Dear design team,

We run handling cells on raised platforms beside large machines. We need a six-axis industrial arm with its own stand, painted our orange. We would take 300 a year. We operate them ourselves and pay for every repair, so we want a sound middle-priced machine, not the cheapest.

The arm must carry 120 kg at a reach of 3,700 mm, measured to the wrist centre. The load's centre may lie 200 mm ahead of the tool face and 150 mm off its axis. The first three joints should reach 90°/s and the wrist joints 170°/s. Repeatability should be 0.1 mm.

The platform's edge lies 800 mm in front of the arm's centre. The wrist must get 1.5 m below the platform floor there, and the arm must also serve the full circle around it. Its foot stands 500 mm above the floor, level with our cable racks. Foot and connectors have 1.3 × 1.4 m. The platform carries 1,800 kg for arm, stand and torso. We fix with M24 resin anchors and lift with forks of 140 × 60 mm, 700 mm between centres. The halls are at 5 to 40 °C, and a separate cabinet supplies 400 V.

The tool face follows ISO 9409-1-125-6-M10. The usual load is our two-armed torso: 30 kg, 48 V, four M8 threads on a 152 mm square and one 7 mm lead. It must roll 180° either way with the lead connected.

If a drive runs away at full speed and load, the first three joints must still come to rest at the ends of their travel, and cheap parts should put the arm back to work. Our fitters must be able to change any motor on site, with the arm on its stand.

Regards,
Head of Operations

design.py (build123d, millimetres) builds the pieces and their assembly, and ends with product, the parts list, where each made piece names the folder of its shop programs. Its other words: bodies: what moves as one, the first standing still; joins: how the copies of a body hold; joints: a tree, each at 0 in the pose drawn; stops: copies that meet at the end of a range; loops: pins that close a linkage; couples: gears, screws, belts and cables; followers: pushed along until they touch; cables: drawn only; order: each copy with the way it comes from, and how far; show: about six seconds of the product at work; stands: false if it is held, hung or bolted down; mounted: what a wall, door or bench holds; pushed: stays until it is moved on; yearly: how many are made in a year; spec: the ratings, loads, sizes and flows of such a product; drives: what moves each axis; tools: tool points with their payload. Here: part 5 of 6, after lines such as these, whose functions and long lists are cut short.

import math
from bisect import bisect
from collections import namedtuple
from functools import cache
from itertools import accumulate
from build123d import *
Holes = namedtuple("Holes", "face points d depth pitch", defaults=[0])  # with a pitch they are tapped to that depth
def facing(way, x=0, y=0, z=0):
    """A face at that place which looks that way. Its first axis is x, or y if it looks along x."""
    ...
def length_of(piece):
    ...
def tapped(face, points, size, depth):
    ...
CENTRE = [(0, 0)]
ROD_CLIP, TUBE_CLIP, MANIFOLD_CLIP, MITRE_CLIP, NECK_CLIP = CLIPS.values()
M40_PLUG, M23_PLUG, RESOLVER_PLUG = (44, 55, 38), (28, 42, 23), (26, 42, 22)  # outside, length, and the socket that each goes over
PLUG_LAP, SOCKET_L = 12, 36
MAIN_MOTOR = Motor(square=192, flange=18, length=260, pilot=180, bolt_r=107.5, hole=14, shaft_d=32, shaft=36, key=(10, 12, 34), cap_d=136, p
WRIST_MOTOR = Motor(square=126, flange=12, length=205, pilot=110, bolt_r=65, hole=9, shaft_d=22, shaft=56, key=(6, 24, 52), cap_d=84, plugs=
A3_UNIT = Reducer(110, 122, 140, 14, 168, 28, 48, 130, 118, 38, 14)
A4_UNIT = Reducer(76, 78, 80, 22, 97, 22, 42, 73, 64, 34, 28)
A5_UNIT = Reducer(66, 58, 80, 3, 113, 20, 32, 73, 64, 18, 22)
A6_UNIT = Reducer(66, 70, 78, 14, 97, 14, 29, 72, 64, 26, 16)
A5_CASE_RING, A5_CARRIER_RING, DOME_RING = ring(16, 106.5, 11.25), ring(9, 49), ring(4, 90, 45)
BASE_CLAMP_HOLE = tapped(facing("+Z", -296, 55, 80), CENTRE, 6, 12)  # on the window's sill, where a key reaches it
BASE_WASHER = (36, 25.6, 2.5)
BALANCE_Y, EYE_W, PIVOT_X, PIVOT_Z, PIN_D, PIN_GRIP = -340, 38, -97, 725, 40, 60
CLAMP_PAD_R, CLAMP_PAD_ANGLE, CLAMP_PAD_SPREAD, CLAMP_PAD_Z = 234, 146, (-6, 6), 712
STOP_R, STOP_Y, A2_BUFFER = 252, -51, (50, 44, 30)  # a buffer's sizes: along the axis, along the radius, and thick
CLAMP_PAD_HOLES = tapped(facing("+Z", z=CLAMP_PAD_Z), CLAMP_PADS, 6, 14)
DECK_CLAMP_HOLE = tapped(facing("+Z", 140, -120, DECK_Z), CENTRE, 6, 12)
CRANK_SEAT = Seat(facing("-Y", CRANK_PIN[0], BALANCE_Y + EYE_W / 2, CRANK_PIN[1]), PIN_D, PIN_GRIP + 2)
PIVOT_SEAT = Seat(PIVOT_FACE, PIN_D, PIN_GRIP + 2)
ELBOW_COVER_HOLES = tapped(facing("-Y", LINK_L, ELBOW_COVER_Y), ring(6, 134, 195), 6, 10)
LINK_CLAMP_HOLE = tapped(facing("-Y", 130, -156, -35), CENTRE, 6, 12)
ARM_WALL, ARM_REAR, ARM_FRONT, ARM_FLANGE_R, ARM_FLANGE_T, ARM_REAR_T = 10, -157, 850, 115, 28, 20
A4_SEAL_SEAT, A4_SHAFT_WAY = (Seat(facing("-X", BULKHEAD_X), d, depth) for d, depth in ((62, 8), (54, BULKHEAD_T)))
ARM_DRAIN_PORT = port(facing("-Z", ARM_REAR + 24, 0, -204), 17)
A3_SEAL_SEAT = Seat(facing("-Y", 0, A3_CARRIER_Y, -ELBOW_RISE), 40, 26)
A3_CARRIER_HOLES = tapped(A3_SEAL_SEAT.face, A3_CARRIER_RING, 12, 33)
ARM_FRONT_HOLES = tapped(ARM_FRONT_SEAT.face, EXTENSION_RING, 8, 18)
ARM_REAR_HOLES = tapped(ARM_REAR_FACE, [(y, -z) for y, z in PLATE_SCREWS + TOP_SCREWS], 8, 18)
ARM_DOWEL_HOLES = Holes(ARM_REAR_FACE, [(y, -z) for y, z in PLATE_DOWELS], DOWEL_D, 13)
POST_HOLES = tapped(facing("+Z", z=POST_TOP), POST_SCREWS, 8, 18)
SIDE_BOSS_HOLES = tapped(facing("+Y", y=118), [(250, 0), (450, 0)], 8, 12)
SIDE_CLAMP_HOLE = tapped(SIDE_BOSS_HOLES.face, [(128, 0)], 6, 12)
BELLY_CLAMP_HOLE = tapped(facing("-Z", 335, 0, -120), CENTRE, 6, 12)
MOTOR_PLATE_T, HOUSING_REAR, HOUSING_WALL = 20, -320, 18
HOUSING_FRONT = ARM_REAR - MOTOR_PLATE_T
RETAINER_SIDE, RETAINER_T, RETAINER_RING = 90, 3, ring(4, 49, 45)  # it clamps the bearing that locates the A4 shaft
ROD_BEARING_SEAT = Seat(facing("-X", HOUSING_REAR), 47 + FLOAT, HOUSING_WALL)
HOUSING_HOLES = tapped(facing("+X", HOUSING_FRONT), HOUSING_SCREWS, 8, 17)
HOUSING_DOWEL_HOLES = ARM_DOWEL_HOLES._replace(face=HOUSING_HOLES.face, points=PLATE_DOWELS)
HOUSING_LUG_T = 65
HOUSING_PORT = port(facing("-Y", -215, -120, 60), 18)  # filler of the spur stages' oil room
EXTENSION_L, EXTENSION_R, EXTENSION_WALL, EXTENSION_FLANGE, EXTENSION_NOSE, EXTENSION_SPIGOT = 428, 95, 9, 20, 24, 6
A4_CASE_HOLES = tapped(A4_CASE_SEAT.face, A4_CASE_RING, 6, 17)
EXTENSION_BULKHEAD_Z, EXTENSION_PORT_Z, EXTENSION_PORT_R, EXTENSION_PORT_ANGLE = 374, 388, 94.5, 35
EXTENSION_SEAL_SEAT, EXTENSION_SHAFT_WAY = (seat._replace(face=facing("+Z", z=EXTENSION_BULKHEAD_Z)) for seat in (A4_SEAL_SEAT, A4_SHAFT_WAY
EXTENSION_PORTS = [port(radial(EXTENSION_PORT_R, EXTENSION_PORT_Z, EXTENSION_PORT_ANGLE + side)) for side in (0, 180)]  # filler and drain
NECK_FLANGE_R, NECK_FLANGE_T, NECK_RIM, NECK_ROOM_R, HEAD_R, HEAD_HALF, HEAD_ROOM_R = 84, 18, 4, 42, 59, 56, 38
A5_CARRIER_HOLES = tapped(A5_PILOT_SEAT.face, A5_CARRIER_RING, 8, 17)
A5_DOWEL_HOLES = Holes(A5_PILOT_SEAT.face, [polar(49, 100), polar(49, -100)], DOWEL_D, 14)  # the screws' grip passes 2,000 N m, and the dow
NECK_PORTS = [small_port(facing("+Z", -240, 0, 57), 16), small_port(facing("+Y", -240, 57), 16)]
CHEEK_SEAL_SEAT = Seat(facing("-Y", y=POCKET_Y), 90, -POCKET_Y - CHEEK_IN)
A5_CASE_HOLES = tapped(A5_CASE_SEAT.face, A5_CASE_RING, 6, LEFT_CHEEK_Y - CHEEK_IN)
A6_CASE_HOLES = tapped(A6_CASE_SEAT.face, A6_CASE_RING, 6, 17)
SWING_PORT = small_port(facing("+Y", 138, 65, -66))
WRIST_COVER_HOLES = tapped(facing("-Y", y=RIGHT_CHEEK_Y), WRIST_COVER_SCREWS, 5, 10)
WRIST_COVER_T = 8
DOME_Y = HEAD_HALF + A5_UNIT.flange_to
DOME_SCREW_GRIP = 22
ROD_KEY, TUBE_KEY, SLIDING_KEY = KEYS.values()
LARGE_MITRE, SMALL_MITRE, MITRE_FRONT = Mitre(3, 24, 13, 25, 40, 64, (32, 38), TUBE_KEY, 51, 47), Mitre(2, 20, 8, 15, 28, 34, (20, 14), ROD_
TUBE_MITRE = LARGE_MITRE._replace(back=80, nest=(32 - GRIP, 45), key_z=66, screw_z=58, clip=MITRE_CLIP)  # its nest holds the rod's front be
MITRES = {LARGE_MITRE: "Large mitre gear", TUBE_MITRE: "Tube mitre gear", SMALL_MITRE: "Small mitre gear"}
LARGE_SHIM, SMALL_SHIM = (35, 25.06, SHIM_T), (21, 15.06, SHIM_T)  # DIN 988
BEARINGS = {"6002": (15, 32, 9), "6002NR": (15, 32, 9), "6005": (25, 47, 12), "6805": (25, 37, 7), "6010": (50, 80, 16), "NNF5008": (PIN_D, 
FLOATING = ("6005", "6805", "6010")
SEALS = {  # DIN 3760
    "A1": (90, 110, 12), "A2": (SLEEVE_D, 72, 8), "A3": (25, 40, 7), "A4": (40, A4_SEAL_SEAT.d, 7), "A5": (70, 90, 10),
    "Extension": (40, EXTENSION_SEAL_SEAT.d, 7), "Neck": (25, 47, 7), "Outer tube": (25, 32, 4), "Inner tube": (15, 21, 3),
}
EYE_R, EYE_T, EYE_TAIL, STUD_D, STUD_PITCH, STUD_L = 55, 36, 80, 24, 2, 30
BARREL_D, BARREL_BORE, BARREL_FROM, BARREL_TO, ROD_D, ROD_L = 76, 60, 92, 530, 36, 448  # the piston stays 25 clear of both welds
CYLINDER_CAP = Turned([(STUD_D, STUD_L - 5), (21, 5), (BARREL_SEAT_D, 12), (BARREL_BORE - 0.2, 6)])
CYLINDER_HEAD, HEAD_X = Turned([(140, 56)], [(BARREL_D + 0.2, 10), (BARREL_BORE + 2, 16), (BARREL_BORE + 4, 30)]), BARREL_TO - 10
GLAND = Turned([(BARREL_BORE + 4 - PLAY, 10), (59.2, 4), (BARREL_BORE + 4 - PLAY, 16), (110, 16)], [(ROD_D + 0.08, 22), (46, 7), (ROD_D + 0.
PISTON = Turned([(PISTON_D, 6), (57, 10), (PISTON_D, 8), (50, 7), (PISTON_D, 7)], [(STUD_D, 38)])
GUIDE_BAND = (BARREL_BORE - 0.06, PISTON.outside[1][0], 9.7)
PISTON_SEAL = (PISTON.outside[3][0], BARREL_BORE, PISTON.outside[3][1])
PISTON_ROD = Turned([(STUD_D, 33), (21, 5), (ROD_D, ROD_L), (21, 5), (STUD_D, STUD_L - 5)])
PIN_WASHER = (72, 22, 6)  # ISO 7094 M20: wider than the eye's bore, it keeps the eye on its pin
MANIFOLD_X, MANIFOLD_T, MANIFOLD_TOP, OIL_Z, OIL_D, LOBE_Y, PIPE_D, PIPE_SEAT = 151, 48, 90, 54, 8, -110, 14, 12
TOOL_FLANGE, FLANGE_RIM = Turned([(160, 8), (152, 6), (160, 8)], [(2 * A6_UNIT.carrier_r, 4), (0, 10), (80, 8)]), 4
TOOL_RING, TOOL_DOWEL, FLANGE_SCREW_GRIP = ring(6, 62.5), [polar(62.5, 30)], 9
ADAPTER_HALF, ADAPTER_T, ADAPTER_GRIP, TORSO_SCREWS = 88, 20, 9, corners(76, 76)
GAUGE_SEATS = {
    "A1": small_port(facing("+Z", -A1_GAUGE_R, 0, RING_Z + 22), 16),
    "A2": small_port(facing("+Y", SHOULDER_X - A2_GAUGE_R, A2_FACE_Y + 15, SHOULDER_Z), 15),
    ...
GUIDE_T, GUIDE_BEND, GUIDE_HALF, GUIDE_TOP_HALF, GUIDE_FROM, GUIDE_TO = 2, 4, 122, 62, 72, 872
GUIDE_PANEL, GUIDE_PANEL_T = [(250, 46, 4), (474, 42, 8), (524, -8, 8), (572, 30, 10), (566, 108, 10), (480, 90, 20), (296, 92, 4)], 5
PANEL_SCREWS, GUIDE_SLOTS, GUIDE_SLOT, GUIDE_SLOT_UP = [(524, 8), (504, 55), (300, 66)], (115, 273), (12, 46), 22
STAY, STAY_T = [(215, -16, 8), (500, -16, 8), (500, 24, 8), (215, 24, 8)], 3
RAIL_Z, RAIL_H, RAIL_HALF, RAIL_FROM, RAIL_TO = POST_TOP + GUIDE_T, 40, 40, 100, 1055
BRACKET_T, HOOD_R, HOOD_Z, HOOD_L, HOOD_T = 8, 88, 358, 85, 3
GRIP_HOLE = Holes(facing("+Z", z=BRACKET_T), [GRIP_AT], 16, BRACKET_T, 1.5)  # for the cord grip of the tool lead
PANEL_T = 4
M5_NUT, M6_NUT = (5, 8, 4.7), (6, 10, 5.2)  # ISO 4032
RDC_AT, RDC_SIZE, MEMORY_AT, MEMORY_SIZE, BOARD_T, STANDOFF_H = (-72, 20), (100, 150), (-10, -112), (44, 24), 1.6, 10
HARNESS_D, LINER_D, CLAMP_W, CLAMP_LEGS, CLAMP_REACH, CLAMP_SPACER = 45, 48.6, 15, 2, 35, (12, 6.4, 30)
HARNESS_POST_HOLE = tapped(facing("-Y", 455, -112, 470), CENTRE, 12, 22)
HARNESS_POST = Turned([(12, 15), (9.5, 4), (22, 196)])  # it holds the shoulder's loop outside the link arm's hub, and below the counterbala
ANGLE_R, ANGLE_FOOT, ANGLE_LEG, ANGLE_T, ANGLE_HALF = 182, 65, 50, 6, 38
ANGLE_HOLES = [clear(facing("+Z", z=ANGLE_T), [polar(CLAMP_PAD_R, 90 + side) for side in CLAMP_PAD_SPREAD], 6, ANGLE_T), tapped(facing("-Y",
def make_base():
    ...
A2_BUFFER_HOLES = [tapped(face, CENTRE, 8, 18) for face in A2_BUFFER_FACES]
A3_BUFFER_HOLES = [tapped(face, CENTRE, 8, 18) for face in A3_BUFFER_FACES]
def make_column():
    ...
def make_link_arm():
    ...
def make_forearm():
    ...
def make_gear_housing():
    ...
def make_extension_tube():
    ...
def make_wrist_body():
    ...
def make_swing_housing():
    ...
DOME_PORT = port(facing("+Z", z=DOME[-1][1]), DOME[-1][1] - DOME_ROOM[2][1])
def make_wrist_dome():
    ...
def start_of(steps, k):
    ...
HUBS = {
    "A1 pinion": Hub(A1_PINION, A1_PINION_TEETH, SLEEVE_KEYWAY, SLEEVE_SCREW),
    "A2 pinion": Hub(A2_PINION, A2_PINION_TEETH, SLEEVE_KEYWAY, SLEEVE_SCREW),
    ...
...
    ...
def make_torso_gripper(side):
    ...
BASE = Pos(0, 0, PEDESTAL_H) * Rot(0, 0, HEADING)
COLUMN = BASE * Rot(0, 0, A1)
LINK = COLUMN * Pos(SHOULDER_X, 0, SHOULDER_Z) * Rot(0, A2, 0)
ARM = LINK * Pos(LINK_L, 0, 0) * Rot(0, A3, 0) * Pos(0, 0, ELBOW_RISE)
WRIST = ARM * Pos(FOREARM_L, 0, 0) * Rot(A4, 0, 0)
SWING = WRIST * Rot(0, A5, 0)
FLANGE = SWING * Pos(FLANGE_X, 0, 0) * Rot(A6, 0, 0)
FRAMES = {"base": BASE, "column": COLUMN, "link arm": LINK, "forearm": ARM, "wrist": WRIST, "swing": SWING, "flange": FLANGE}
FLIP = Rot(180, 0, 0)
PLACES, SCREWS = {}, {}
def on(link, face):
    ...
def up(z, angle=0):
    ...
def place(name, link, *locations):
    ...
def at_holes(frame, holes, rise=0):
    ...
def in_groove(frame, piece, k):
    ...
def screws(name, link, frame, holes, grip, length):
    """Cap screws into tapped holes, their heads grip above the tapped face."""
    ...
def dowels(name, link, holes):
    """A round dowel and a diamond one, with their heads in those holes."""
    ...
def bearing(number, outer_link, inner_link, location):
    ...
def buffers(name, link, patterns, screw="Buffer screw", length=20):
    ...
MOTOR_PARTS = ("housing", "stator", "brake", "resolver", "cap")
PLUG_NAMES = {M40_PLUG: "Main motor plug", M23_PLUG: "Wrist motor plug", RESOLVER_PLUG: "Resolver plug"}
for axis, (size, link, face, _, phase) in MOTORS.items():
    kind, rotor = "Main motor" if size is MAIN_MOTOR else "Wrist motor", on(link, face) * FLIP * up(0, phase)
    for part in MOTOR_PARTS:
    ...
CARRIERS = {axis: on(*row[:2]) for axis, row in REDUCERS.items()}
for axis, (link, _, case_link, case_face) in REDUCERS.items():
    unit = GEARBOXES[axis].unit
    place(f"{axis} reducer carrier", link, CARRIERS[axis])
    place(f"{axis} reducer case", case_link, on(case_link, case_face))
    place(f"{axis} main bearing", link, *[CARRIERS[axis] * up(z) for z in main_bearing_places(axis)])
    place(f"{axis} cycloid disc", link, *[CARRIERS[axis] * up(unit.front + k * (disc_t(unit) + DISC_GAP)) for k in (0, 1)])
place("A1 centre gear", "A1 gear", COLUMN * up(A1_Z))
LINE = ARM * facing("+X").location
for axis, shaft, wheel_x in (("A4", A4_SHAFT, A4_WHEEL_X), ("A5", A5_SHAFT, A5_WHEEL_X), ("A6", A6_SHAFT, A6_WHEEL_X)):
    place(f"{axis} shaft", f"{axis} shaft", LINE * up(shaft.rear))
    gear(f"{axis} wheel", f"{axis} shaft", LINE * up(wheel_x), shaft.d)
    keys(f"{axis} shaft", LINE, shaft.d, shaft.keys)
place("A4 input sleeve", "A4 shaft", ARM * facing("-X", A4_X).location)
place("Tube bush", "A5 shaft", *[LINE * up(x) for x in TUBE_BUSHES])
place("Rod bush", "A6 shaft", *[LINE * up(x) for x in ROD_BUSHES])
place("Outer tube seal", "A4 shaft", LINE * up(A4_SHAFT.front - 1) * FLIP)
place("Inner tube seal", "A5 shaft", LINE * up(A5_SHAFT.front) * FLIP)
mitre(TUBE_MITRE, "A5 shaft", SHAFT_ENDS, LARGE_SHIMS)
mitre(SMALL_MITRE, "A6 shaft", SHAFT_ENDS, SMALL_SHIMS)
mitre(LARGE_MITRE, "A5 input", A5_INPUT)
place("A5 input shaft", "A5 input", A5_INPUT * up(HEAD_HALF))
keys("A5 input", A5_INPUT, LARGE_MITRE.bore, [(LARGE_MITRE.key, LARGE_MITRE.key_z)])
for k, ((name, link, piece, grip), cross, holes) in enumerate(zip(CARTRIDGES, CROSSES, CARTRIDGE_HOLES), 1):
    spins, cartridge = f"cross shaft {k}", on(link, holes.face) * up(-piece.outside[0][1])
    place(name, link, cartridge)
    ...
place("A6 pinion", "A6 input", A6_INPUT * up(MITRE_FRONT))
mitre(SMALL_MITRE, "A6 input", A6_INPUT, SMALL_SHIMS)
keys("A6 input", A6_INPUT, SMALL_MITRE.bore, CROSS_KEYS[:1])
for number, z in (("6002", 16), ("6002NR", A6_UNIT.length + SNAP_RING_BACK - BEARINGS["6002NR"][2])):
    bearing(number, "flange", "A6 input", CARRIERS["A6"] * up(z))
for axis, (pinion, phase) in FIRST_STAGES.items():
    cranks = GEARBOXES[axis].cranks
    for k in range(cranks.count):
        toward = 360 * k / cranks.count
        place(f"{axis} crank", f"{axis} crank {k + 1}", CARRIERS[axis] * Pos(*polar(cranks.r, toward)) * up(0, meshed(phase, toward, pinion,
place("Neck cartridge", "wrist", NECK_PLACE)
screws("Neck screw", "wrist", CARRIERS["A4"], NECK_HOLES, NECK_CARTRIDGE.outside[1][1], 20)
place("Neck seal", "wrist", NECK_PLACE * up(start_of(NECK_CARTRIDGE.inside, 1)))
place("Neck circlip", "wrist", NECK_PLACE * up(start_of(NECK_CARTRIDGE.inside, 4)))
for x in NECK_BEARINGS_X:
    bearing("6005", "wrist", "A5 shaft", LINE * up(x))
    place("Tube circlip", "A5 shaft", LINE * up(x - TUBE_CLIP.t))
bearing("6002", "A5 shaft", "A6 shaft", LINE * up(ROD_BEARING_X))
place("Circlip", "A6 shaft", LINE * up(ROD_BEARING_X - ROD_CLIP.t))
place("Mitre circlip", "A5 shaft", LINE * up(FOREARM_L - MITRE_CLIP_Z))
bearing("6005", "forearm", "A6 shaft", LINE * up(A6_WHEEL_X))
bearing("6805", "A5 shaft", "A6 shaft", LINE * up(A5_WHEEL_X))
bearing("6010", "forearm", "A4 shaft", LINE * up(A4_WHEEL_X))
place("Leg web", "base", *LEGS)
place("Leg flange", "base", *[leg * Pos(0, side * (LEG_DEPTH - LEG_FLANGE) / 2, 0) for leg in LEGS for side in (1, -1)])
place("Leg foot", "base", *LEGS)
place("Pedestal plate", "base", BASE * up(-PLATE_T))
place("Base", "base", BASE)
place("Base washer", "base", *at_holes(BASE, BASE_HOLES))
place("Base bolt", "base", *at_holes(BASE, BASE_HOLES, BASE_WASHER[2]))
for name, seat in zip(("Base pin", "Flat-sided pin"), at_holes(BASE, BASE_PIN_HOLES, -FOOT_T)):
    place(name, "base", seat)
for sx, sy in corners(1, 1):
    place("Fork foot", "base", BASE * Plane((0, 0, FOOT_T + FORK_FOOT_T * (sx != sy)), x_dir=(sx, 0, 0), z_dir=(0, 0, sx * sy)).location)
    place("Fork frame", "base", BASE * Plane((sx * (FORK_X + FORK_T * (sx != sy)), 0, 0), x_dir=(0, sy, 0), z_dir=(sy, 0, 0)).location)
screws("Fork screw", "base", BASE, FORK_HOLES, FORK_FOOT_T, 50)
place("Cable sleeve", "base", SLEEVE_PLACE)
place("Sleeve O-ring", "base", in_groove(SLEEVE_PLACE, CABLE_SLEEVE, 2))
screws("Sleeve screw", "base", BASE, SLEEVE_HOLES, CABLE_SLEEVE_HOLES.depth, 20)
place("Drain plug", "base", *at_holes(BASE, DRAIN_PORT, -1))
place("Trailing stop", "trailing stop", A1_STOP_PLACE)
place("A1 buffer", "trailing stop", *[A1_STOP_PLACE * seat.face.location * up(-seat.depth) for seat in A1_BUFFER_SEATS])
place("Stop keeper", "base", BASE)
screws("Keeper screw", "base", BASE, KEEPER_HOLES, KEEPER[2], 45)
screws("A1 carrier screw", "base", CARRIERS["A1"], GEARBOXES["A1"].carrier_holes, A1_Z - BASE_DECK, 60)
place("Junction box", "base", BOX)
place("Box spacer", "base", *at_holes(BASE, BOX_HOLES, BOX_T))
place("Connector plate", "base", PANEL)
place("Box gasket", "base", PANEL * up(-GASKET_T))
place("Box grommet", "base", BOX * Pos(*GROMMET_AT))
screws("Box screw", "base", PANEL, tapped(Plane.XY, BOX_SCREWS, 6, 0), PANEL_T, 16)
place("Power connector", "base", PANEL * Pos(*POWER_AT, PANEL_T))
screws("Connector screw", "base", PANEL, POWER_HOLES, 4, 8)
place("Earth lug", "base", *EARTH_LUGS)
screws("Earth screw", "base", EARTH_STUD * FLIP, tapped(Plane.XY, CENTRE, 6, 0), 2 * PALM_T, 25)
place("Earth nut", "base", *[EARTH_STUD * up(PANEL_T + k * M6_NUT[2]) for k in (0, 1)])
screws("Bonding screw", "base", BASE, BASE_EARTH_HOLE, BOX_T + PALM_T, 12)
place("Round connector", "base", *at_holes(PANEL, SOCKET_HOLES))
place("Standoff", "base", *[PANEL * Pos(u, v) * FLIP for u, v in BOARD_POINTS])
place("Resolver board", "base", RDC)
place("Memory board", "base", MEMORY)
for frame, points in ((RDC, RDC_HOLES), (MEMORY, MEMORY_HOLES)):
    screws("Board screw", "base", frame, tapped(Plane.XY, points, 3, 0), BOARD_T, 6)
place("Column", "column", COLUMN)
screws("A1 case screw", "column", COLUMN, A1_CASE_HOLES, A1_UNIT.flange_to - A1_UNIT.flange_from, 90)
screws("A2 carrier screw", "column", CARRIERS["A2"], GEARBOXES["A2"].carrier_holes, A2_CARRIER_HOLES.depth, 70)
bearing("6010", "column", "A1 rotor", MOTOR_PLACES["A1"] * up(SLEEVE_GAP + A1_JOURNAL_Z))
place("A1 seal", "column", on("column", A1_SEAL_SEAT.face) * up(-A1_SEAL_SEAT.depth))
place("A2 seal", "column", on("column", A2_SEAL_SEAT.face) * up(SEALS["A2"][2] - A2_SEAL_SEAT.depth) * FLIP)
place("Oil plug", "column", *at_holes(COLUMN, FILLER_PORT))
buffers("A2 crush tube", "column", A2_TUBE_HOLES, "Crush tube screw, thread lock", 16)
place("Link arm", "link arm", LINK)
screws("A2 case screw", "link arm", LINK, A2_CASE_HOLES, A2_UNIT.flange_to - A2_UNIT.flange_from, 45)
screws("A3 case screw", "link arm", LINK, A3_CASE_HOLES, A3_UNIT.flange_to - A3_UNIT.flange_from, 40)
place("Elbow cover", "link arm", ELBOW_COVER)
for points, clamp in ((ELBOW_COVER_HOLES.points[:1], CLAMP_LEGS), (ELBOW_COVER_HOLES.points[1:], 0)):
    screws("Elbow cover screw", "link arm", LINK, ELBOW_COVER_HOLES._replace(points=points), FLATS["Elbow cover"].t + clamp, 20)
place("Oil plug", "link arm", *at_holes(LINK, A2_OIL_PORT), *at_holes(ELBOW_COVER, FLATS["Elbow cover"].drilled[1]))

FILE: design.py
buffers("A2 buffer", "link arm", A2_BUFFER_HOLES)

# Counterbalance
CRANK = (COLUMN.inverse() * on("link arm", CRANK_SEAT.face)).position
BALANCE_L = math.hypot(CRANK.X - PIVOT_X, CRANK.Z - PIVOT_Z)
BALANCE = COLUMN * Pos(PIVOT_X, BALANCE_Y, PIVOT_Z) * Rot(0, math.degrees(math.atan2(PIVOT_Z - CRANK.Z, CRANK.X - PIVOT_X)), 0)
BARREL = BALANCE * facing("+X").location
CAP_PLACE, HEAD_PLACE, MANIFOLD_PLACE, PIPE_PLACE = BARREL * up(EYE_TAIL - STUD_L), BARREL * up(HEAD_X), BARREL * up(MANIFOLD_X), BARREL * Pos(0, OIL_Z, PIPE_X)
GLAND_PLACE = HEAD_PLACE * up(length_of(CYLINDER_HEAD) - CYLINDER_HEAD.inside[-1][1])
PISTON_PLACE = BARREL * up(BALANCE_L - EYE_TAIL - ROD_L - length_of(PISTON))
for link, eye in (("cylinder", BALANCE * facing("-Y").location), ("piston rod", BALANCE * facing("-Y", BALANCE_L).location * up(0, 180))):
    place("Cylinder eye", link, eye)
    place("Grease nipple", link, *at_holes(eye, EYE_NIPPLE))
for link, moving, seat in (("column", "cylinder", PIVOT_SEAT), ("link arm", "piston rod", CRANK_SEAT)):
    place("Balance pin", link, on(link, seat.face) * up(-PIN_GRIP))
    bearing("NNF5008", moving, link, on(link, seat.face))
    place("Pin washer", link, on(link, seat.face) * up(EYE_W))
    place("Pin bolt", link, on(link, seat.face) * up(EYE_W + PIN_WASHER[2]))
place("Cylinder cap", "cylinder", CAP_PLACE)
place("Breather", "cylinder", *at_holes(CAP_PLACE, CAP_BREATHER))
place("Cylinder barrel", "cylinder", BARREL * up(BARREL_FROM))
place("Cylinder head", "cylinder", HEAD_PLACE)
place("Manifold", "cylinder", MANIFOLD_PLACE)
place("Manifold circlip", "cylinder", MANIFOLD_PLACE * FLIP)
place("Oil pipe", "cylinder", PIPE_PLACE)
place("Pipe O-ring", "cylinder", *[in_groove(PIPE_PLACE, OIL_PIPE, k) for k in (1, 5)])
place("Gland", "cylinder", GLAND_PLACE)
place("Gland O-ring", "cylinder", in_groove(GLAND_PLACE, GLAND, 1))
place("Rod seal", "cylinder", GLAND_PLACE * up(GLAND.inside[0][1]))
place("Rod wiper", "cylinder", GLAND_PLACE * up(start_of(GLAND.inside, 3)))
screws("Gland screw", "cylinder", HEAD_PLACE, HEAD_HOLES, GLAND_HOLES.depth, 30)
place("Accumulator", "cylinder", *[spot for holes in ACCUMULATOR_PORTS for spot in at_holes(MANIFOLD_PLACE, holes)])
place("Small plug", "cylinder", *at_holes(HEAD_PLACE, HEAD_PLUG), *at_holes(MANIFOLD_PLACE, MANIFOLD_PLUGS[1]))
place("Charging coupling", "cylinder", *at_holes(MANIFOLD_PLACE, MANIFOLD_PLUGS[0]))
place("Pressure gauge", "cylinder", *at_holes(MANIFOLD_PLACE, GAUGE_PORT))
place("Burst disc", "cylinder", *at_holes(MANIFOLD_PLACE, BURST_PORT))
place("Piston rod", "piston rod", PISTON_PLACE)
place("Piston", "piston rod", PISTON_PLACE)
place("Guide band", "piston rod", PISTON_PLACE * up(start_of(PISTON.outside, 1)))
place("Piston seal", "piston rod", PISTON_PLACE * up(start_of(PISTON.outside, 3) + PISTON_SEAL[2]) * FLIP)

# Forearm
EXTENSION, PLATE_PLACE = LINE * up(ARM_FRONT), LINE * up(HOUSING_FRONT)
place("Forearm", "forearm", ARM)
screws("A3 carrier screw", "forearm", ARM, A3_CARRIER_HOLES, A3_UNIT.length, 140)
place("A3 seal", "forearm", on("forearm", A3_SEAL_SEAT.face) * up(-A3_SEAL_SEAT.depth))
buffers("A3 buffer", "forearm", A3_BUFFER_HOLES)
place("Motor plate", "forearm", PLATE_PLACE)
for holes in (ARM_DOWEL_HOLES, HOUSING_DOWEL_HOLES):
    dowels("Plate dowel", "forearm", holes)
place("Bearing retainer", "forearm", LINE * up(ARM_REAR))
screws("Retainer screw", "forearm", PLATE_PLACE, RETAINER_HOLES, RETAINER_T, 16)
place("A4 seal", "forearm", on("forearm", A4_SEAL_SEAT.face) * up(-A4_SEAL_SEAT.depth))
place("Drain plug", "forearm", *at_holes(ARM, ARM_DRAIN_PORT))
place("Oil plug", "forearm", *at_holes(ARM, HOUSING_PORT, -4))
place("Gear housing", "forearm", ARM)
place("Sealing cap", "forearm", on("forearm", ROD_BEARING_SEAT.face))
screws("Motor plate screw", "forearm", ARM, ARM_REAR_HOLES._replace(points=ARM_REAR_HOLES.points[:4]), MOTOR_PLATE_T, 35)
screws("Housing top screw", "forearm", ARM, ARM_REAR_HOLES._replace(points=ARM_REAR_HOLES.points[4:]), MOTOR_PLATE_T + HOUSING_LUG_T, 100)
screws("Housing screw", "forearm", ARM, HOUSING_HOLES, MOTOR_PLATE_T - 9, 25)
place("Extension tube", "forearm", EXTENSION)
place("Extension seal", "forearm", EXTENSION * up(EXTENSION_BULKHEAD_Z - EXTENSION_SEAL_SEAT.depth))
for name, holes in zip(("Oil plug", "Drain plug"), EXTENSION_PORTS):
    place(name, "forearm", *at_holes(EXTENSION, holes))
screws("Extension screw", "forearm", ARM, ARM_FRONT_HOLES, EXTENSION_FLANGE, 35)
screws("A4 case screw", "forearm", EXTENSION, A4_CASE_HOLES, A4_UNIT.flange_to - A4_UNIT.flange_from, 35)
for name in ("Guide cover", "Guide rail", "Guide carriage"):
    place(name, "forearm", ARM)
place("Guide panel", "forearm", *[on("forearm", facing("-Y", y=y)) for y in (GUIDE_HALF + GUIDE_T + GUIDE_PANEL_T, -GUIDE_HALF - GUIDE_T)])
for direction, side in (("+Y", 1), ("-Y", -1)):
    skirt = tapped(facing(direction, y=side * GUIDE_HALF), [(x, -side * z) for x, z in PANEL_SCREWS], 5, 0)
    screws("Panel screw", "forearm", ARM, skirt, GUIDE_T + GUIDE_PANEL_T, 16)
    place("Panel nut", "forearm", *at_holes(ARM, skirt, -M5_NUT[2]))
place("Cable stay", "forearm", on("forearm", SIDE_BOSS_HOLES.face) * up(STAY_T) * FLIP)
place("Hose bracket", "forearm", LINE * up(RAIL_TO))
place("Cord grip", "forearm", *at_holes(LINE * up(RAIL_TO), GRIP_HOLE))
place("Bracket hood", "forearm", LINE * Pos(0, HOOD_Z, RAIL_TO - HOOD_L))
screws("Stay screw", "forearm", ARM, SIDE_BOSS_HOLES, STAY_T, 12)
screws("Rail screw", "forearm", ARM, POST_HOLES, GUIDE_T + RAIL_H, 55)
screws("Carriage screw", "forearm", ARM, RAIL_HOLES[1], CARRIAGE_HOLES.depth, 40)
screws("Bracket screw", "forearm", ARM, RAIL_HOLES[2], BRACKET_T, 25)

# Wrist and tool
DOME_PLACE, WRIST_COVER, TOOL = on("swing", facing("+Y", y=DOME_Y)), on("swing", WRIST_COVER_HOLES.face), on("flange", facing("+X"))
TOOL_FLANGE_PLACE = TOOL * up(-length_of(TOOL_FLANGE))
place("Wrist body", "wrist", WRIST)
screws("A4 carrier screw", "wrist", CARRIERS["A4"], GEARBOXES["A4"].carrier_holes, NECK_FLANGE_T, 30)
screws("A5 carrier screw", "wrist", WRIST, A5_CARRIER_HOLES, A5_UNIT.length, 80)
dowels("A5 dowel", "wrist", A5_DOWEL_HOLES)
place("Wrist plug", "wrist", *[on("wrist", holes.face) for holes in NECK_PORTS])
place("Swing housing", "swing", SWING)
screws("A5 case screw", "swing", SWING, A5_CASE_HOLES, A5_UNIT.flange_to - A5_UNIT.flange_from, 25)
screws("A6 case screw", "swing", SWING, A6_CASE_HOLES, A6_UNIT.flange_to - A6_UNIT.flange_from, 30)
place("Wrist dome", "swing", DOME_PLACE)
screws("Dome screw", "swing", DOME_PLACE, tapped(Plane.XY, DOME_RING, 5, 0), DOME_SCREW_GRIP, 30)
place("Oil plug", "swing", *at_holes(DOME_PLACE, DOME_PORT))
place("A5 seal", "swing", on("swing", CHEEK_SEAL_SEAT.face) * up(-13))
place("Wrist cover", "swing", WRIST_COVER)
place("Wrist plug", "swing", *at_holes(WRIST_COVER, FLATS["Wrist cover"].drilled[1]), *at_holes(SWING, SWING_PORT))
screws("Wrist cover screw", "swing", SWING, WRIST_COVER_HOLES, WRIST_COVER_T, 16)
place("Tool flange", "flange", TOOL_FLANGE_PLACE)
screws("Flange screw", "flange", CARRIERS["A6"], GEARBOXES["A6"].carrier_holes, FLANGE_SCREW_GRIP, 20)
place("Tool dowel", "flange", *at_holes(TOOL_FLANGE_PLACE, TOOL_FLANGE_HOLES[3], -FLANGE_WEB))
place("Torso adapter", "flange", TOOL)
screws("Adapter screw", "flange", TOOL_FLANGE_PLACE, TOOL_FLANGE_HOLES[2], ADAPTER_GRIP, 25)
screws("Torso screw", "flange", FLANGE, TORSO_HOLES, ADAPTER_T, 30)
for link, holes in zip(("column", "column", "forearm", "wrist", "swing", "swing"), GAUGE_SEATS.values()):
    place("Gauge plug", link, *at_holes(FRAMES[link], holes))
TORSO_PARTS = ["Torso body", "Torso head", "Torso left arm", "Torso right arm", "Torso left gripper", "Torso right gripper"]
for name in TORSO_PARTS:
    place(name, "flange", FLANGE)

# Harness clamps, from the base outward: one at each end of every length that twists or bends
ANGLE_PLACE = COLUMN * up(CLAMP_PAD_Z, CLAMP_PAD_ANGLE - 90)
place("Harness angle", "column", ANGLE_PLACE)
POST_PLACE = on("column", HARNESS_POST_HOLE.face) * up(-start_of(HARNESS_POST.outside, 2))
place("Harness post", "column", POST_PLACE)
screws("Angle screw", "column", COLUMN, CLAMP_PAD_HOLES, ANGLE_T, 16)
for link, frame, holes, rise, angle in (
    ("base", BASE, BASE_CLAMP_HOLE, CLAMP_SPACER[2], 90), ("column", ANGLE_PLACE, ANGLE_HOLES[1], 0, 180), ("column", COLUMN, DECK_CLAMP_HOLE, CLAMP_SPACER[2], 90),
    ("column", POST_PLACE, POST_CLAMP_HOLE, 0, 90), ("link arm", LINK, LINK_CLAMP_HOLE, CLAMP_SPACER[2], -90), ("link arm", LINK, ELBOW_COVER_HOLES, FLATS["Elbow cover"].t, -90),
    ("forearm", ARM, BELLY_CLAMP_HOLE, 0, -37), ("forearm", ARM, SIDE_CLAMP_HOLE, CLAMP_SPACER[2], 180),
):
    seat = at_holes(frame, holes)[0]
    for name in ("Harness clamp", "Clamp liner"):
        place(name, link, seat * up(rise, angle))
    if rise == CLAMP_SPACER[2]:
        place("Clamp spacer", link, seat)
        screws("Long clamp screw", link, frame, holes, rise + CLAMP_LEGS, 40)
    elif not rise:
        screws("Short clamp screw", link, frame, holes, CLAMP_LEGS, 8)


def copies(name, piece=None):
    piece = piece or make_cap_screw(*SCREWS[name])
    return [location * piece for _, location in PLACES[name]]


if __name__ == "__main__":
    assembly = Compound(children=[
        *copies("Main motor housing", make_motor_housing(MAIN_MOTOR)),  # Main motor housing

        *copies("Main motor stator", make_motor_stator(MAIN_MOTOR)),  # Main motor stator
        *copies("Main motor brake", make_motor_brake(MAIN_MOTOR)),  # Main motor brake
        *copies("Main motor resolver", make_motor_resolver(MAIN_MOTOR)),  # Main motor resolver
        *copies("Main motor cap", make_motor_cap(MAIN_MOTOR)),  # Main motor cap
        *copies("Main motor rotor", make_motor_rotor(MAIN_MOTOR)),  # Main motor rotor
        *copies("A1 pinion", make_a1_pinion()),  # A1 pinion
        *copies("Set screw M6", make_set_screw(6)),  # Set screw M6
        *copies("Main motor screw"),  # Main motor screw
        *copies("A2 pinion", make_a2_pinion()),  # A2 pinion
        *copies("A3 pinion", make_a3_pinion()),  # A3 pinion
        *copies("Wrist motor housing", make_motor_housing(WRIST_MOTOR)),  # Wrist motor housing
        *copies("Wrist motor stator", make_motor_stator(WRIST_MOTOR)),  # Wrist motor stator
        *copies("Wrist motor brake", make_motor_brake(WRIST_MOTOR)),  # Wrist motor brake
        *copies("Wrist motor resolver", make_motor_resolver(WRIST_MOTOR)),  # Wrist motor resolver
        *copies("Wrist motor cap", make_motor_cap(WRIST_MOTOR)),  # Wrist motor cap
        *copies("Wrist motor rotor", make_motor_rotor(WRIST_MOTOR)),  # Wrist motor rotor
        *copies("Wrist pinion", make_wrist_pinion()),  # Wrist pinion
        *copies("Wrist motor screw"),  # Wrist motor screw
        *copies("Main motor plug", make_motor_plug(*M40_PLUG)),  # Main motor plug
        *copies("Wrist motor plug", make_motor_plug(*M23_PLUG)),  # Wrist motor plug
        *copies("Resolver plug", make_motor_plug(*RESOLVER_PLUG)),  # Resolver plug
        *copies("A1 reducer carrier", make_reducer_carrier("A1")),  # A1 reducer carrier
        *copies("A1 reducer case", make_reducer_case("A1")),  # A1 reducer case
        *copies("A1 main bearing", make_reducer_bearing("A1")),  # A1 main bearing
        *copies("A1 cycloid disc", make_reducer_disc("A1")),  # A1 cycloid disc
        *copies("A2 reducer carrier", make_reducer_carrier("A2")),  # A2 reducer carrier
        *copies("A2 reducer case", make_reducer_case("A2")),  # A2 reducer case
        *copies("A2 main bearing", make_reducer_bearing("A2")),  # A2 main bearing
        *copies("A2 cycloid disc", make_reducer_disc("A2")),  # A2 cycloid disc
        *copies("A3 reducer carrier", make_reducer_carrier("A3")),  # A3 reducer carrier
        *copies("A3 reducer case", make_reducer_case("A3")),  # A3 reducer case
        *copies("A3 main bearing", make_reducer_bearing("A3")),  # A3 main bearing
        *copies("A3 cycloid disc", make_reducer_disc("A3")),  # A3 cycloid disc
        *copies("A4 reducer carrier", make_reducer_carrier("A4")),  # A4 reducer carrier
        *copies("A4 reducer case", make_reducer_case("A4")),  # A4 reducer case
        *copies("A4 main bearing", make_reducer_bearing("A4")),  # A4 main bearing
        *copies("A4 cycloid disc", make_reducer_disc("A4")),  # A4 cycloid disc
        *copies("A5 reducer carrier", make_reducer_carrier("A5")),  # A5 reducer carrier
        *copies("A5 reducer case", make_reducer_case("A5")),  # A5 reducer case
        *copies("A5 main bearing", make_reducer_bearing("A5")),  # A5 main bearing
        *copies("A5 cycloid disc", make_reducer_disc("A5")),  # A5 cycloid disc
        *copies("A6 reducer carrier", make_reducer_carrier("A6")),  # A6 reducer carrier
        *copies("A6 reducer case", make_reducer_case("A6")),  # A6 reducer case
        *copies("A6 main bearing", make_reducer_bearing("A6")),  # A6 main bearing
        *copies("A6 cycloid disc", make_reducer_disc("A6")),  # A6 cycloid disc
        *copies("A1 centre gear", make_a1_centre_gear()),  # A1 centre gear
        *copies("A4 shaft", make_a4_shaft()),  # A4 shaft
        *copies("A4 wheel", make_a4_wheel()),  # A4 wheel
        *copies("Parallel key", make_parallel_key(ROD_KEY)),  # Parallel key
        *copies("Tube key", make_parallel_key(TUBE_KEY)),  # Tube key
        *copies("Sliding key", make_parallel_key(SLIDING_KEY)),  # Sliding key
        *copies("A5 shaft", make_a5_shaft()),  # A5 shaft
        *copies("A5 wheel", make_a5_wheel()),  # A5 wheel
        *copies("A6 shaft", make_a6_shaft()),  # A6 shaft
        *copies("A6 wheel", make_a6_wheel()),  # A6 wheel
        *copies("Set screw M4", make_set_screw(4)),  # Set screw M4
        *copies("A4 input sleeve", make_a4_input_sleeve()),  # A4 input sleeve
        *copies("Tube bush", make_tube_bush()),  # Tube bush
        *copies("Rod bush", make_rod_bush()),  # Rod bush
        *copies("Outer tube seal", make_shaft_seal(*SEALS["Outer tube"])),  # Outer tube seal
        *copies("Inner tube seal", make_shaft_seal(*SEALS["Inner tube"])),  # Inner tube seal
        *copies("Neck seal", make_shaft_seal(*SEALS["Neck"])),  # Neck seal
        *copies("A4 seal", make_shaft_seal(*SEALS["A4"])),  # A4 seal
        *copies("Large mitre gear", make_mitre_gear(LARGE_MITRE)),  # Large mitre gear
        *copies("Tube mitre gear", make_mitre_gear(TUBE_MITRE)),  # Tube mitre gear
        *copies("Large shim", make_plain_ring(LARGE_SHIM)),  # Large shim
        *copies("Small mitre gear", make_mitre_gear(SMALL_MITRE)),  # Small mitre gear
        *copies("Small shim", make_plain_ring(SMALL_SHIM)),  # Small shim
        *copies("A5 input shaft", make_a5_input_shaft()),  # A5 input shaft
        *copies("Cross cartridge", make_cross_cartridge()),  # Cross cartridge
        *copies("Cartridge screw"),  # Cartridge screw
        *copies("Bearing 6002 outer ring", make_bearing_ring("6002", True)),  # Bearing 6002 outer ring
        *copies("Bearing 6002 inner ring", make_bearing_ring("6002", False)),  # Bearing 6002 inner ring
        *copies("Cross shaft", make_cross_shaft()),  # Cross shaft
        *copies("Cross gear", make_cross_gear()),  # Cross gear
        *copies("Circlip", make_circlip(ROD_CLIP)),  # Circlip
        *copies("Tube circlip", make_circlip(TUBE_CLIP)),  # Tube circlip
        *copies("Mitre circlip", make_circlip(MITRE_CLIP)),  # Mitre circlip
        *copies("Neck circlip", make_circlip(NECK_CLIP)),  # Neck circlip
        *copies("Cheek cartridge", make_cheek_cartridge()),  # Cheek cartridge
        *copies("A6 pinion", make_a6_pinion()),  # A6 pinion
        *copies("Bearing 6002NR outer ring", make_bearing_ring("6002NR", True)),  # Bearing 6002NR outer ring
        *copies("Bearing 6002NR inner ring", make_bearing_ring("6002NR", False)),  # Bearing 6002NR inner ring
        *copies("A2 crank", make_reducer_crank("A2")),  # A2 crank
        *copies("A3 crank", make_reducer_crank("A3")),  # A3 crank
        *copies("A6 crank", make_reducer_crank("A6")),  # A6 crank
        *copies("Neck cartridge", make_neck_cartridge()),  # Neck cartridge
        *copies("Neck screw"),  # Neck screw
        *copies("Bearing 6005 outer ring", make_bearing_ring("6005", True)),  # Bearing 6005 outer ring
        *copies("Bearing 6005 inner ring", make_bearing_ring("6005", False)),  # Bearing 6005 inner ring
        *copies("Bearing 6805 outer ring", make_bearing_ring("6805", True)),  # Bearing 6805 outer ring
        *copies("Bearing 6805 inner ring", make_bearing_ring("6805", False)),  # Bearing 6805 inner ring
        *copies("Bearing 6010 outer ring", make_bearing_ring("6010", True)),  # Bearing 6010 outer ring
        *copies("Bearing 6010 inner ring", make_bearing_ring("6010", False)),  # Bearing 6010 inner ring
        *copies("Leg web", make_leg_web()),  # Leg web
        *copies("Leg flange", make_leg_flange()),  # Leg flange
        *copies("Leg foot", make_leg_foot()),  # Leg foot
        *copies("Pedestal plate", make_pedestal_plate()),  # Pedestal plate
        *copies("Base", make_base()),  # Base
        *copies("Base washer", make_plain_ring(BASE_WASHER)),  # Base washer
        *copies("Base bolt", make_hexagon_bolt(24, 60)),  # Base bolt
        *copies("Base pin", make_locating_pin(False)),  # Base pin
        *copies("Flat-sided pin", make_locating_pin(True)),  # Flat-sided pin
        *copies("Fork foot", make_fork_foot()),  # Fork foot
        *copies("Fork frame", make_fork_frame()),  # Fork frame
        *copies("Fork screw"),  # Fork screw
        *copies("Cable sleeve", make_cable_sleeve()),  # Cable sleeve
        *copies("Sleeve O-ring", make_o_ring(94.6, 3)),  # Sleeve O-ring
        *copies("Sleeve screw"),  # Sleeve screw
        *copies("Drain plug", make_oil_plug()),  # Drain plug
        *copies("Trailing stop", make_trailing_stop()),  # Trailing stop
        *copies("A1 buffer", make_a1_buffer()),  # A1 buffer
        *copies("Stop keeper", make_stop_keeper()),  # Stop keeper
        *copies("Keeper screw"),  # Keeper screw
        *copies("A1 carrier screw"),  # A1 carrier screw
        *copies("Junction box", make_junction_box()),  # Junction box
        *copies("Box spacer", make_standoff(6, 10, BOX_SPACER_H, 12, 14)),  # Box spacer
        *copies("Box grommet", make_box_grommet()),  # Box grommet
        *copies("Box gasket", make_box_gasket()),  # Box gasket
        *copies("Connector plate", make_connector_plate()),  # Connector plate
        *copies("Box screw"),  # Box screw
        *copies("Power connector", make_power_connector()),  # Power connector
        *copies("Connector screw"),  # Connector screw
        *copies("Earth lug", make_earth_lug()),  # Earth lug
        *copies("Earth screw"),  # Earth screw
        *copies("Earth nut", make_nut(*M6_NUT)),  # Earth nut
        *copies("Bonding screw"),  # Bonding screw
        *copies("Round connector", make_round_connector()),  # Round connector
        *copies("Standoff", make_standoff(3, 5.5, STANDOFF_H, PANEL_T, 7)),  # Standoff
        *copies("Resolver board", make_resolver_board()),  # Resolver board
        *copies("Memory board", make_memory_board()),  # Memory board
        *copies("Board screw"),  # Board screw
        *copies("Column", make_column()),  # Column
        *copies("A1 case screw"),  # A1 case screw
        *copies("A2 carrier screw"),  # A2 carrier screw
        *copies("A1 seal", make_shaft_seal(*SEALS["A1"])),  # A1 seal
        *copies("A2 seal", make_shaft_seal(*SEALS["A2"])),  # A2 seal
        *copies("Oil plug", make_oil_plug()),  # Oil plug
        *copies("Link arm", make_link_arm()),  # Link arm
        *copies("A2 case screw"),  # A2 case screw
        *copies("A3 case screw"),  # A3 case screw
        *copies("Elbow cover", make_elbow_cover()),  # Elbow cover
        *copies("Elbow cover screw"),  # Elbow cover screw
        *copies("A2 crush tube", make_a2_crush_tube()),  # A2 crush tube
        *copies("Crush tube screw, thread lock"),  # Crush tube screw, thread lock
        *copies("A2 buffer", make_buffer(*A2_BUFFER)),  # A2 buffer
        *copies("Buffer screw"),  # Buffer screw
        *copies("Cylinder eye", make_cylinder_eye()),  # Cylinder eye
        *copies("Balance pin", make_balance_pin()),  # Balance pin
        *copies("Bearing NNF5008 outer ring", make_bearing_ring("NNF5008", True)),  # Bearing NNF5008 outer ring
        *copies("Bearing NNF5008 inner ring", make_bearing_ring("NNF5008", False)),  # Bearing NNF5008 inner ring
        *copies("Pin washer", make_plain_ring(PIN_WASHER)),  # Pin washer
        *copies("Pin bolt", make_hexagon_bolt(20, 30)),  # Pin bolt
        *copies("Cylinder cap", make_cylinder_cap()),  # Cylinder cap
        *copies("Cylinder barrel", make_cylinder_barrel()),  # Cylinder barrel
        *copies("Cylinder head", make_cylinder_head()),  # Cylinder head
        *copies("Manifold", make_manifold()),  # Manifold
        *copies("Manifold circlip", make_circlip(MANIFOLD_CLIP)),  # Manifold circlip
        *copies("Oil pipe", make_oil_pipe()),  # Oil pipe
        *copies("Gland", make_gland()),  # Gland
        *copies("Gland O-ring", make_o_ring(58.6, 3)),  # Gland O-ring
        *copies("Rod seal", make_u_cup(ROD_D, *GLAND.inside[1])),  # Rod seal
        *copies("Gland screw"),  # Gland screw
        *copies("Accumulator", make_accumulator()),  # Accumulator
        *copies("Small plug", make_small_plug()),  # Small plug
        *copies("Wrist plug", make_small_plug()),  # Wrist plug
        *copies("Gauge plug", make_small_plug()),  # Gauge plug
        *copies("Charging coupling", make_charging_coupling()),  # Charging coupling
        *copies("Piston rod", make_piston_rod()),  # Piston rod
        *copies("Piston", make_piston()),  # Piston
        *copies("Piston seal", make_u_cup(*PISTON_SEAL)),  # Piston seal
        *copies("Guide band", make_plain_ring(GUIDE_BAND)),  # Guide band
        *copies("Rod wiper", make_rod_wiper()),  # Rod wiper
        *copies("Pipe O-ring", make_o_ring(11.3, 1.5)),  # Pipe O-ring
        *copies("Pressure gauge", make_pressure_gauge()),  # Pressure gauge
        *copies("Burst disc", make_burst_disc()),  # Burst disc
        *copies("Breather", make_breather()),  # Breather
        *copies("Grease nipple", make_grease_nipple()),  # Grease nipple
        *copies("Forearm", make_forearm()),  # Forearm
        *copies("A3 carrier screw"),  # A3 carrier screw
        *copies("A3 seal", make_shaft_seal(*SEALS["A3"])),  # A3 seal
        *copies("A3 buffer", make_a3_buffer()),  # A3 buffer
        *copies("Motor plate", make_motor_plate()),  # Motor plate
        *copies("Plate dowel", make_stepped_dowel(False)),  # Plate dowel
        *copies("Diamond dowel", make_stepped_dowel(True)),  # Diamond dowel
        *copies("Bearing retainer", make_bearing_retainer()),  # Bearing retainer
        *copies("Retainer screw"),  # Retainer screw
        *copies("Gear housing", make_gear_housing()),  # Gear housing
        *copies("Sealing cap", make_sealing_cap()),  # Sealing cap
        *copies("Motor plate screw"),  # Motor plate screw
        *copies("Housing top screw"),  # Housing top screw
        *copies("Housing screw"),  # Housing screw
        *copies("Extension tube", make_extension_tube()),  # Extension tube
        *copies("Extension seal", make_shaft_seal(*SEALS["Extension"])),  # Extension seal
        *copies("Extension screw"),  # Extension screw
        *copies("A4 case screw"),  # A4 case screw
        *copies("Guide cover", make_guide_cover()),  # Guide cover
        *copies("Guide rail", make_guide_rail()),  # Guide rail
        *copies("Guide carriage", make_guide_carriage()),  # Guide carriage
        *copies("Guide panel", make_guide_panel()),  # Guide panel
        *copies("Panel screw"),  # Panel screw
        *copies("Panel nut", make_nut(*M5_NUT)),  # Panel nut
        *copies("Cable stay", make_cable_stay()),  # Cable stay
        *copies("Hose bracket", make_hose_bracket()),  # Hose bracket
        *copies("Cord grip", make_cord_grip()),  # Cord grip
        *copies("Bracket hood", make_bracket_hood()),  # Bracket hood
        *copies("Stay screw"),  # Stay screw
        *copies("Rail screw"),  # Rail screw
        *copies("Carriage screw"),  # Carriage screw
        *copies("Bracket screw"),  # Bracket screw
        *copies("Wrist body", make_wrist_body()),  # Wrist body
        *copies("A4 carrier screw"),  # A4 carrier screw
        *copies("A5 carrier screw"),  # A5 carrier screw
        *copies("A5 dowel", make_stepped_dowel(False)),  # A5 dowel
        *copies("Swing housing", make_swing_housing()),  # Swing housing
        *copies("A5 case screw"),  # A5 case screw
        *copies("A6 case screw"),  # A6 case screw
        *copies("Wrist dome", make_wrist_dome()),  # Wrist dome
        *copies("Dome screw"),  # Dome screw
        *copies("A5 seal", make_shaft_seal(*SEALS["A5"])),  # A5 seal
        *copies("Wrist cover", make_wrist_cover()),  # Wrist cover
        *copies("Wrist cover screw"),  # Wrist cover screw
        *copies("Tool flange", make_tool_flange()),  # Tool flange
        *copies("Flange screw"),  # Flange screw
        *copies("Tool dowel", make_dowel(10, 28)),  # Tool dowel
        *copies("Torso adapter", make_torso_adapter()),  # Torso adapter
        *copies("Adapter screw"),  # Adapter screw
        *copies("Torso screw"),  # Torso screw
        *copies("Torso body", make_torso_body()),  # Torso body
        *copies("Torso head", make_torso_head()),  # Torso head
        *copies("Torso left arm", make_torso_arm("left")),  # Torso left arm
        *copies("Torso right arm", make_torso_arm("right")),  # Torso right arm
        *copies("Torso left gripper", make_torso_gripper("left")),  # Torso left gripper
        *copies("Torso right gripper", make_torso_gripper("right")),  # Torso right gripper
        *copies("Harness angle", make_harness_angle()),  # Harness angle
        *copies("Harness post", make_harness_post()),  # Harness post
        *copies("Angle screw"),  # Angle screw
        *copies("Harness clamp", make_harness_clamp()),  # Harness clamp
        *copies("Clamp liner", make_clamp_liner()),  # Clamp liner
        *copies("Clamp spacer", make_plain_ring(CLAMP_SPACER)),  # Clamp spacer
        *copies("Long clamp screw"),  # Long clamp screw
        *copies("Short clamp screw"),  # Short clamp screw
    ])

# ---------------------------------------------------------------- pieces

ORANGE, BLACK, GREY, STEEL = "#f8641c paint", "black paint", "#6e6a68 paint", "bright steel"
IRON, A356, S235, S355, C45, CRMO, CASE_STEEL = "ductile iron", "aluminium A356", "mild steel S235", "structural steel S355", "steel C45", "alloy steel 42CrMo4", "case-hardening steel 16MnCr5"
AL_BAR, AL_SHEET, AL_PROFILE = "aluminium 6061-T6", "aluminium 5052-H32", "aluminium 6063-T6"
MADE = [
    (IRON, BLACK, ["Base"]),
    (IRON, ORANGE, ["Column", "Link arm", "Wrist body"]),
    (A356, ORANGE, ["Forearm", "Gear housing", "Extension tube", "Swing housing", "Wrist dome"]),
    (AL_BAR, ORANGE, ["Motor plate", "Elbow cover", "Wrist cover"]),
    (AL_BAR, BLACK, ["Torso adapter"]),
    (AL_SHEET, BLACK, ["Guide cover", "Guide panel", "Hose bracket", "Bracket hood"]),
    (AL_SHEET, "aluminium", ["Connector plate", "Cable stay"]),
    (AL_PROFILE, BLACK, ["Guide rail", "Guide carriage", "Harness angle"]),
    (S235, GREY, ["Leg web", "Leg flange", "Leg foot"]),
    (S235, "#b4aea8 paint", ["Pedestal plate"]),
    (S235, "dark grey paint", ["Fork frame", "Fork foot"]),
    (S235, BLACK, ["Junction box"]),
    (S355, BLACK, ["Cylinder eye", "Cylinder cap", "Cylinder barrel", "Cylinder head", "Manifold", "Oil pipe"]),
    ("cast iron", "grey steel", ["Gland", "Piston"]),
    (C45, STEEL, ["Cable sleeve", "Neck cartridge", "Cross cartridge", "Cheek cartridge"]),
    (C45, "zinc steel", ["Stop keeper", "Harness post"]),
    (CRMO, "zinc steel", ["Trailing stop"]),
    (S355, "zinc steel", ["A1 buffer"]),
    (S235, STEEL, ["Bearing retainer"]),
    ("foam", "black rubber", ["Box gasket"]),  # closed-cell EPDM
    (CRMO, "chrome", ["Piston rod"]),
    (CRMO, STEEL, ["A4 shaft", "A5 shaft", "A6 shaft", "Cross shaft", "Balance pin"]),
    (CRMO, "blackened steel", ["Tool flange"]),
    (CASE_STEEL, "grey steel", [*HUBS, "A6 pinion"]),
    ("phosphor bronze", "bronze", ["Tube bush", "Rod bush"]),
    ("FR4", "green plastic", ["Resolver board", "Memory board"]),
    (S355, "zinc steel", ["A2 crush tube", "A3 buffer"]),
]
PIECES = {name: {"folder": name.lower().replace(" ", "_"), "material": material, "finish": finish} for material, finish, names in MADE for name in names}


def female(*patterns):
    return [{"male": False, "d": h.d, "pitch": h.pitch, "from": list(h.face.from_local_coords((u, v, 0))), "to": list(h.face.from_local_coords((u, v, -h.depth)))} for h in patterns if h.pitch for u, v in h.points]


def male(d, pitch, start, end):
    return [{"male": True, "d": d, "pitch": pitch, "from": [0, 0, start], "to": [0, 0, end]}]


def buy(name, sold_as, material=None, finish=None, grams=None, threads=None):
    PIECES[name] = {key: value for key, value in dict(bought=sold_as, material=material, finish=finish, grams=grams, threads=threads).items() if value}


PIECES["Cylinder eye"]["threads"] = female(EYE_THREAD, EYE_NIPPLE)
PIECES["Piston"]["threads"] = female(Holes(top_of(PISTON), CENTRE, STUD_D, length_of(PISTON), STUD_PITCH))
PIECES["Cylinder cap"]["threads"] = male(STUD_D, STUD_PITCH, 0, CYLINDER_CAP.outside[0][1])
PIECES["Harness post"]["threads"] = male(HARNESS_POST_HOLE.d, HARNESS_POST_HOLE.pitch, 0, HARNESS_POST.outside[0][1])
PIECES["Column"]["threads"] = female(HARNESS_POST_HOLE)
PIECES["Piston rod"]["threads"] = male(STUD_D, STUD_PITCH, 0, PISTON_ROD.outside[0][1]) + male(STUD_D, STUD_PITCH, length_of(PISTON_ROD), length_of(PISTON_ROD) - PISTON_ROD.outside[-1][1])
for kind, sold_as, masses in (
    ("Main motor", "AC servo motor 192 mm, 400 V, 36 N m, 24 A, with 24 V spring brake and resolver", (7100, 10900, 2200, 300, 400, 7700)),
    ("Wrist motor", "AC servo motor 126 mm, 400 V, 11 N m, 9 A, with 24 V spring brake and resolver", (3100, 3600, 1000, 200, 150, 1900)),
):
    for part, material, finish, grams in zip((*MOTOR_PARTS, "rotor"), ("aluminium", "steel", "steel", "steel", "aluminium", "steel"), (BLACK, "copper", "grey steel", "copper", "#70757c paint", STEEL), masses):
        buy(f"{kind} {part}", sold_as, material, finish, grams)
for kind, size in (("Main motor", MAIN_MOTOR), ("Wrist motor", WRIST_MOTOR)):
    PIECES[f"{kind} housing"]["threads"] = [{"male": True, "d": d, "pitch": 1, "from": [x, y, z], "to": [x, y, z - PLUG_LAP - 2]} for (x, y, z), (_, _, d) in zip(motor_plugs(size), size.plugs)]
for plug, sold_as, grams in (
    (M40_PLUG, "servo power plug size 1.5, 6 poles, keyed, 630 V, 70 A", 260), (M23_PLUG, "servo power plug size 1, 6 poles, keyed, 630 V, 28 A", 110), (RESOLVER_PLUG, "servo signal plug, 12 poles, keyed, 160 V, 7 A", 90),
):
    buy(PLUG_NAMES[plug], sold_as, "zinc", "nickel", grams, female(Holes(facing("-Z", z=-PLUG_LAP), CENTRE, plug[2], PLUG_LAP, 1)))
REDUCER_SHEETS = {  # name, then grams of carrier, case, main bearing and disc, then the input parts
    "A1": ("hollow cycloidal reducer 37.34 to 1, 4900 N m", (46000, 42000, 3200, 16000), "A1 centre gear", 11500),
    "A2": ("cycloidal reducer 52 pins, three cranks, 7000 N m", (36000, 19000, 2500, 11500), "A2 crank", 2100),
    "A3": ("cycloidal reducer 52 pins, three cranks, 4400 N m", (14500, 10000, 1200, 8500), "A3 crank", 1350),
    "A4": ("hollow cycloidal reducer 59 to 1, 1000 N m", (5400, 2900, 330, 1100), "A4 input sleeve", 650),
    "A5": ("cycloidal reducer 94 to 1, 1000 N m", (2900, 3400, 300, 1550), "A5 input shaft", 780),
    "A6": ("cycloidal reducer 40 pins, two cranks, 600 N m", (3600, 2300, 260, 1250), "A6 crank", 120),
}
for axis, (sold_as, (carrier, case, race, disc), input_part, input_grams) in REDUCER_SHEETS.items():
    buy(f"{axis} reducer carrier", sold_as, "alloy steel", ORANGE if axis in ("A2", "A3", "A4") else "blackened steel", carrier, female(GEARBOXES[axis].carrier_holes))
    buy(f"{axis} reducer case", sold_as, "alloy steel", ORANGE, case, female(*GEARBOXES[axis].case_holes))
    buy(f"{axis} main bearing", sold_as, "bearing steel", STEEL, race)
    buy(f"{axis} cycloid disc", sold_as, "bearing steel", STEEL, disc)
    buy(input_part, sold_as, "hardened alloy steel", "grey steel", input_grams)
PIECES["A4 reducer carrier"]["threads"] += female(NECK_HOLES)
PAINTED_OVER = ("A1 case", "A2 case", "A3 case", "A4 case", "A4 carrier", "A5 case", "A6 case", "Extension", "Dome", "Wrist cover", "Elbow cover", "Motor plate", "Housing top")
for name, (size, length) in SCREWS.items():
    buy(name, f"ISO4762 M{size}x{length}", finish=ORANGE if name.startswith(PAINTED_OVER) else None)
for number, (d, od, width) in BEARINGS.items():
    kind = {**dict.fromkeys(FLOATING, "deep groove ball bearing"), "6002NR": "deep groove ball bearing with snap ring", "NNF5008": "sealed double-row cylindrical roller bearing with grease groove"}.get(number)
    sold_as = f"{kind} {number}, {d} x {od} x {width}" if kind else f"BEARING {number}"
    for side in ("outer", "inner"):
        buy(f"Bearing {number} {side} ring", sold_as, "bearing steel", STEEL)
for axis, (d, od, width) in SEALS.items():
    buy(f"{axis} seal", f"rotary shaft seal {d} x {od} x {width}, type A, fkm", "rubber", "black rubber")
for (size, name), grams in zip(MITRES.items(), (340, 420, 70)):
    sold_as = f"mitre bevel gear, module {size.module}, {size.teeth} teeth, bore {size.bore}, hardened and lapped" + ", long hub, finish-bored for a bearing" * bool(size.clip)
    buy(name, sold_as, "hardened alloy steel", "grey steel", grams, female(mitre_screw(size)))
for name, finish, grams in zip(TORSO_PARTS, ("#33373d plastic", "#24262a plastic", "#565a63 plastic", "#565a63 plastic", "#ee5540 plastic", "#45484e plastic"), (13000, 1500, 7000, 7000, 450, 200)):
    buy(name, "two-armed robot torso with head and grippers, 48 V", "aluminium", finish, grams, female(TORSO_HOLES) if name == "Torso body" else None)
buy("Set screw M6", f"ISO4026 M6x{SET_SCREW_L}")
buy("Set screw M4", f"ISO4026 M4x{SET_SCREW_L}")
buy("Base bolt", "ISO4017 M24x60")
buy("Base pin", "locating pin DIN 6321 B, 20 g6 x 22, shank 12 n6, hardened", "hardened steel", STEEL, 62)
buy("Flat-sided pin", "flat-sided locating pin DIN 6321 C, 20 g6 x 22, shank 12 n6, hardened", "hardened steel", STEEL, 44)
buy("Base washer", "serrated safety washer VS 24, 25.6 x 36 x 2.5", "spring steel", "blackened steel", 10)
buy("Pin bolt", "ISO4017 M20x30")
buy("Pin washer", "extra large washer ISO7094 M20, 72 x 6, zinc steel", "mild steel", "zinc steel", 174)
buy("Earth nut", "ISO4032 M6")
buy("Panel nut", "ISO4032 M5")
buy("Cord grip", "GLAND M16", finish="black plastic")
buy("Earth lug", "bare ring terminal 16 mm2, M6", "copper, tinned", "tin", 4.9)
buy("Large shim", "shim ring 25 x 35 x 1, steel, DIN 988", "steel", STEEL, 3.7)
buy("Small shim", "shim ring 15 x 21 x 1, steel, DIN 988", "steel", STEEL, 1.3)
for name, material, finish, grams in (("Harness clamp", "steel", "zinc steel", 26), ("Clamp liner", "rubber", "black rubber", 6)):
    buy(name, "cushioned cable clamp DIN 3016, 45 mm, band 15 wide, rubber-lined steel, M6", material, finish, grams)
buy("Clamp spacer", "aluminium round spacer M6 x 30, plain, outside 12", "aluminium", "aluminium", 6.6)
buy("Tool dowel", "ISO2338 10x28")
for name in ("A5 dowel", "Plate dowel"):
    buy(name, "round locating pin, head 8 f7 x 12.6, shank 8 p6 x 9.8, hardened steel", "hardened steel", STEEL, 8.7)
buy("Diamond dowel", "diamond locating pin, head 8 f7 x 12.6, shank 8 p6 x 9.8, hardened steel", "hardened steel", STEEL, 7)
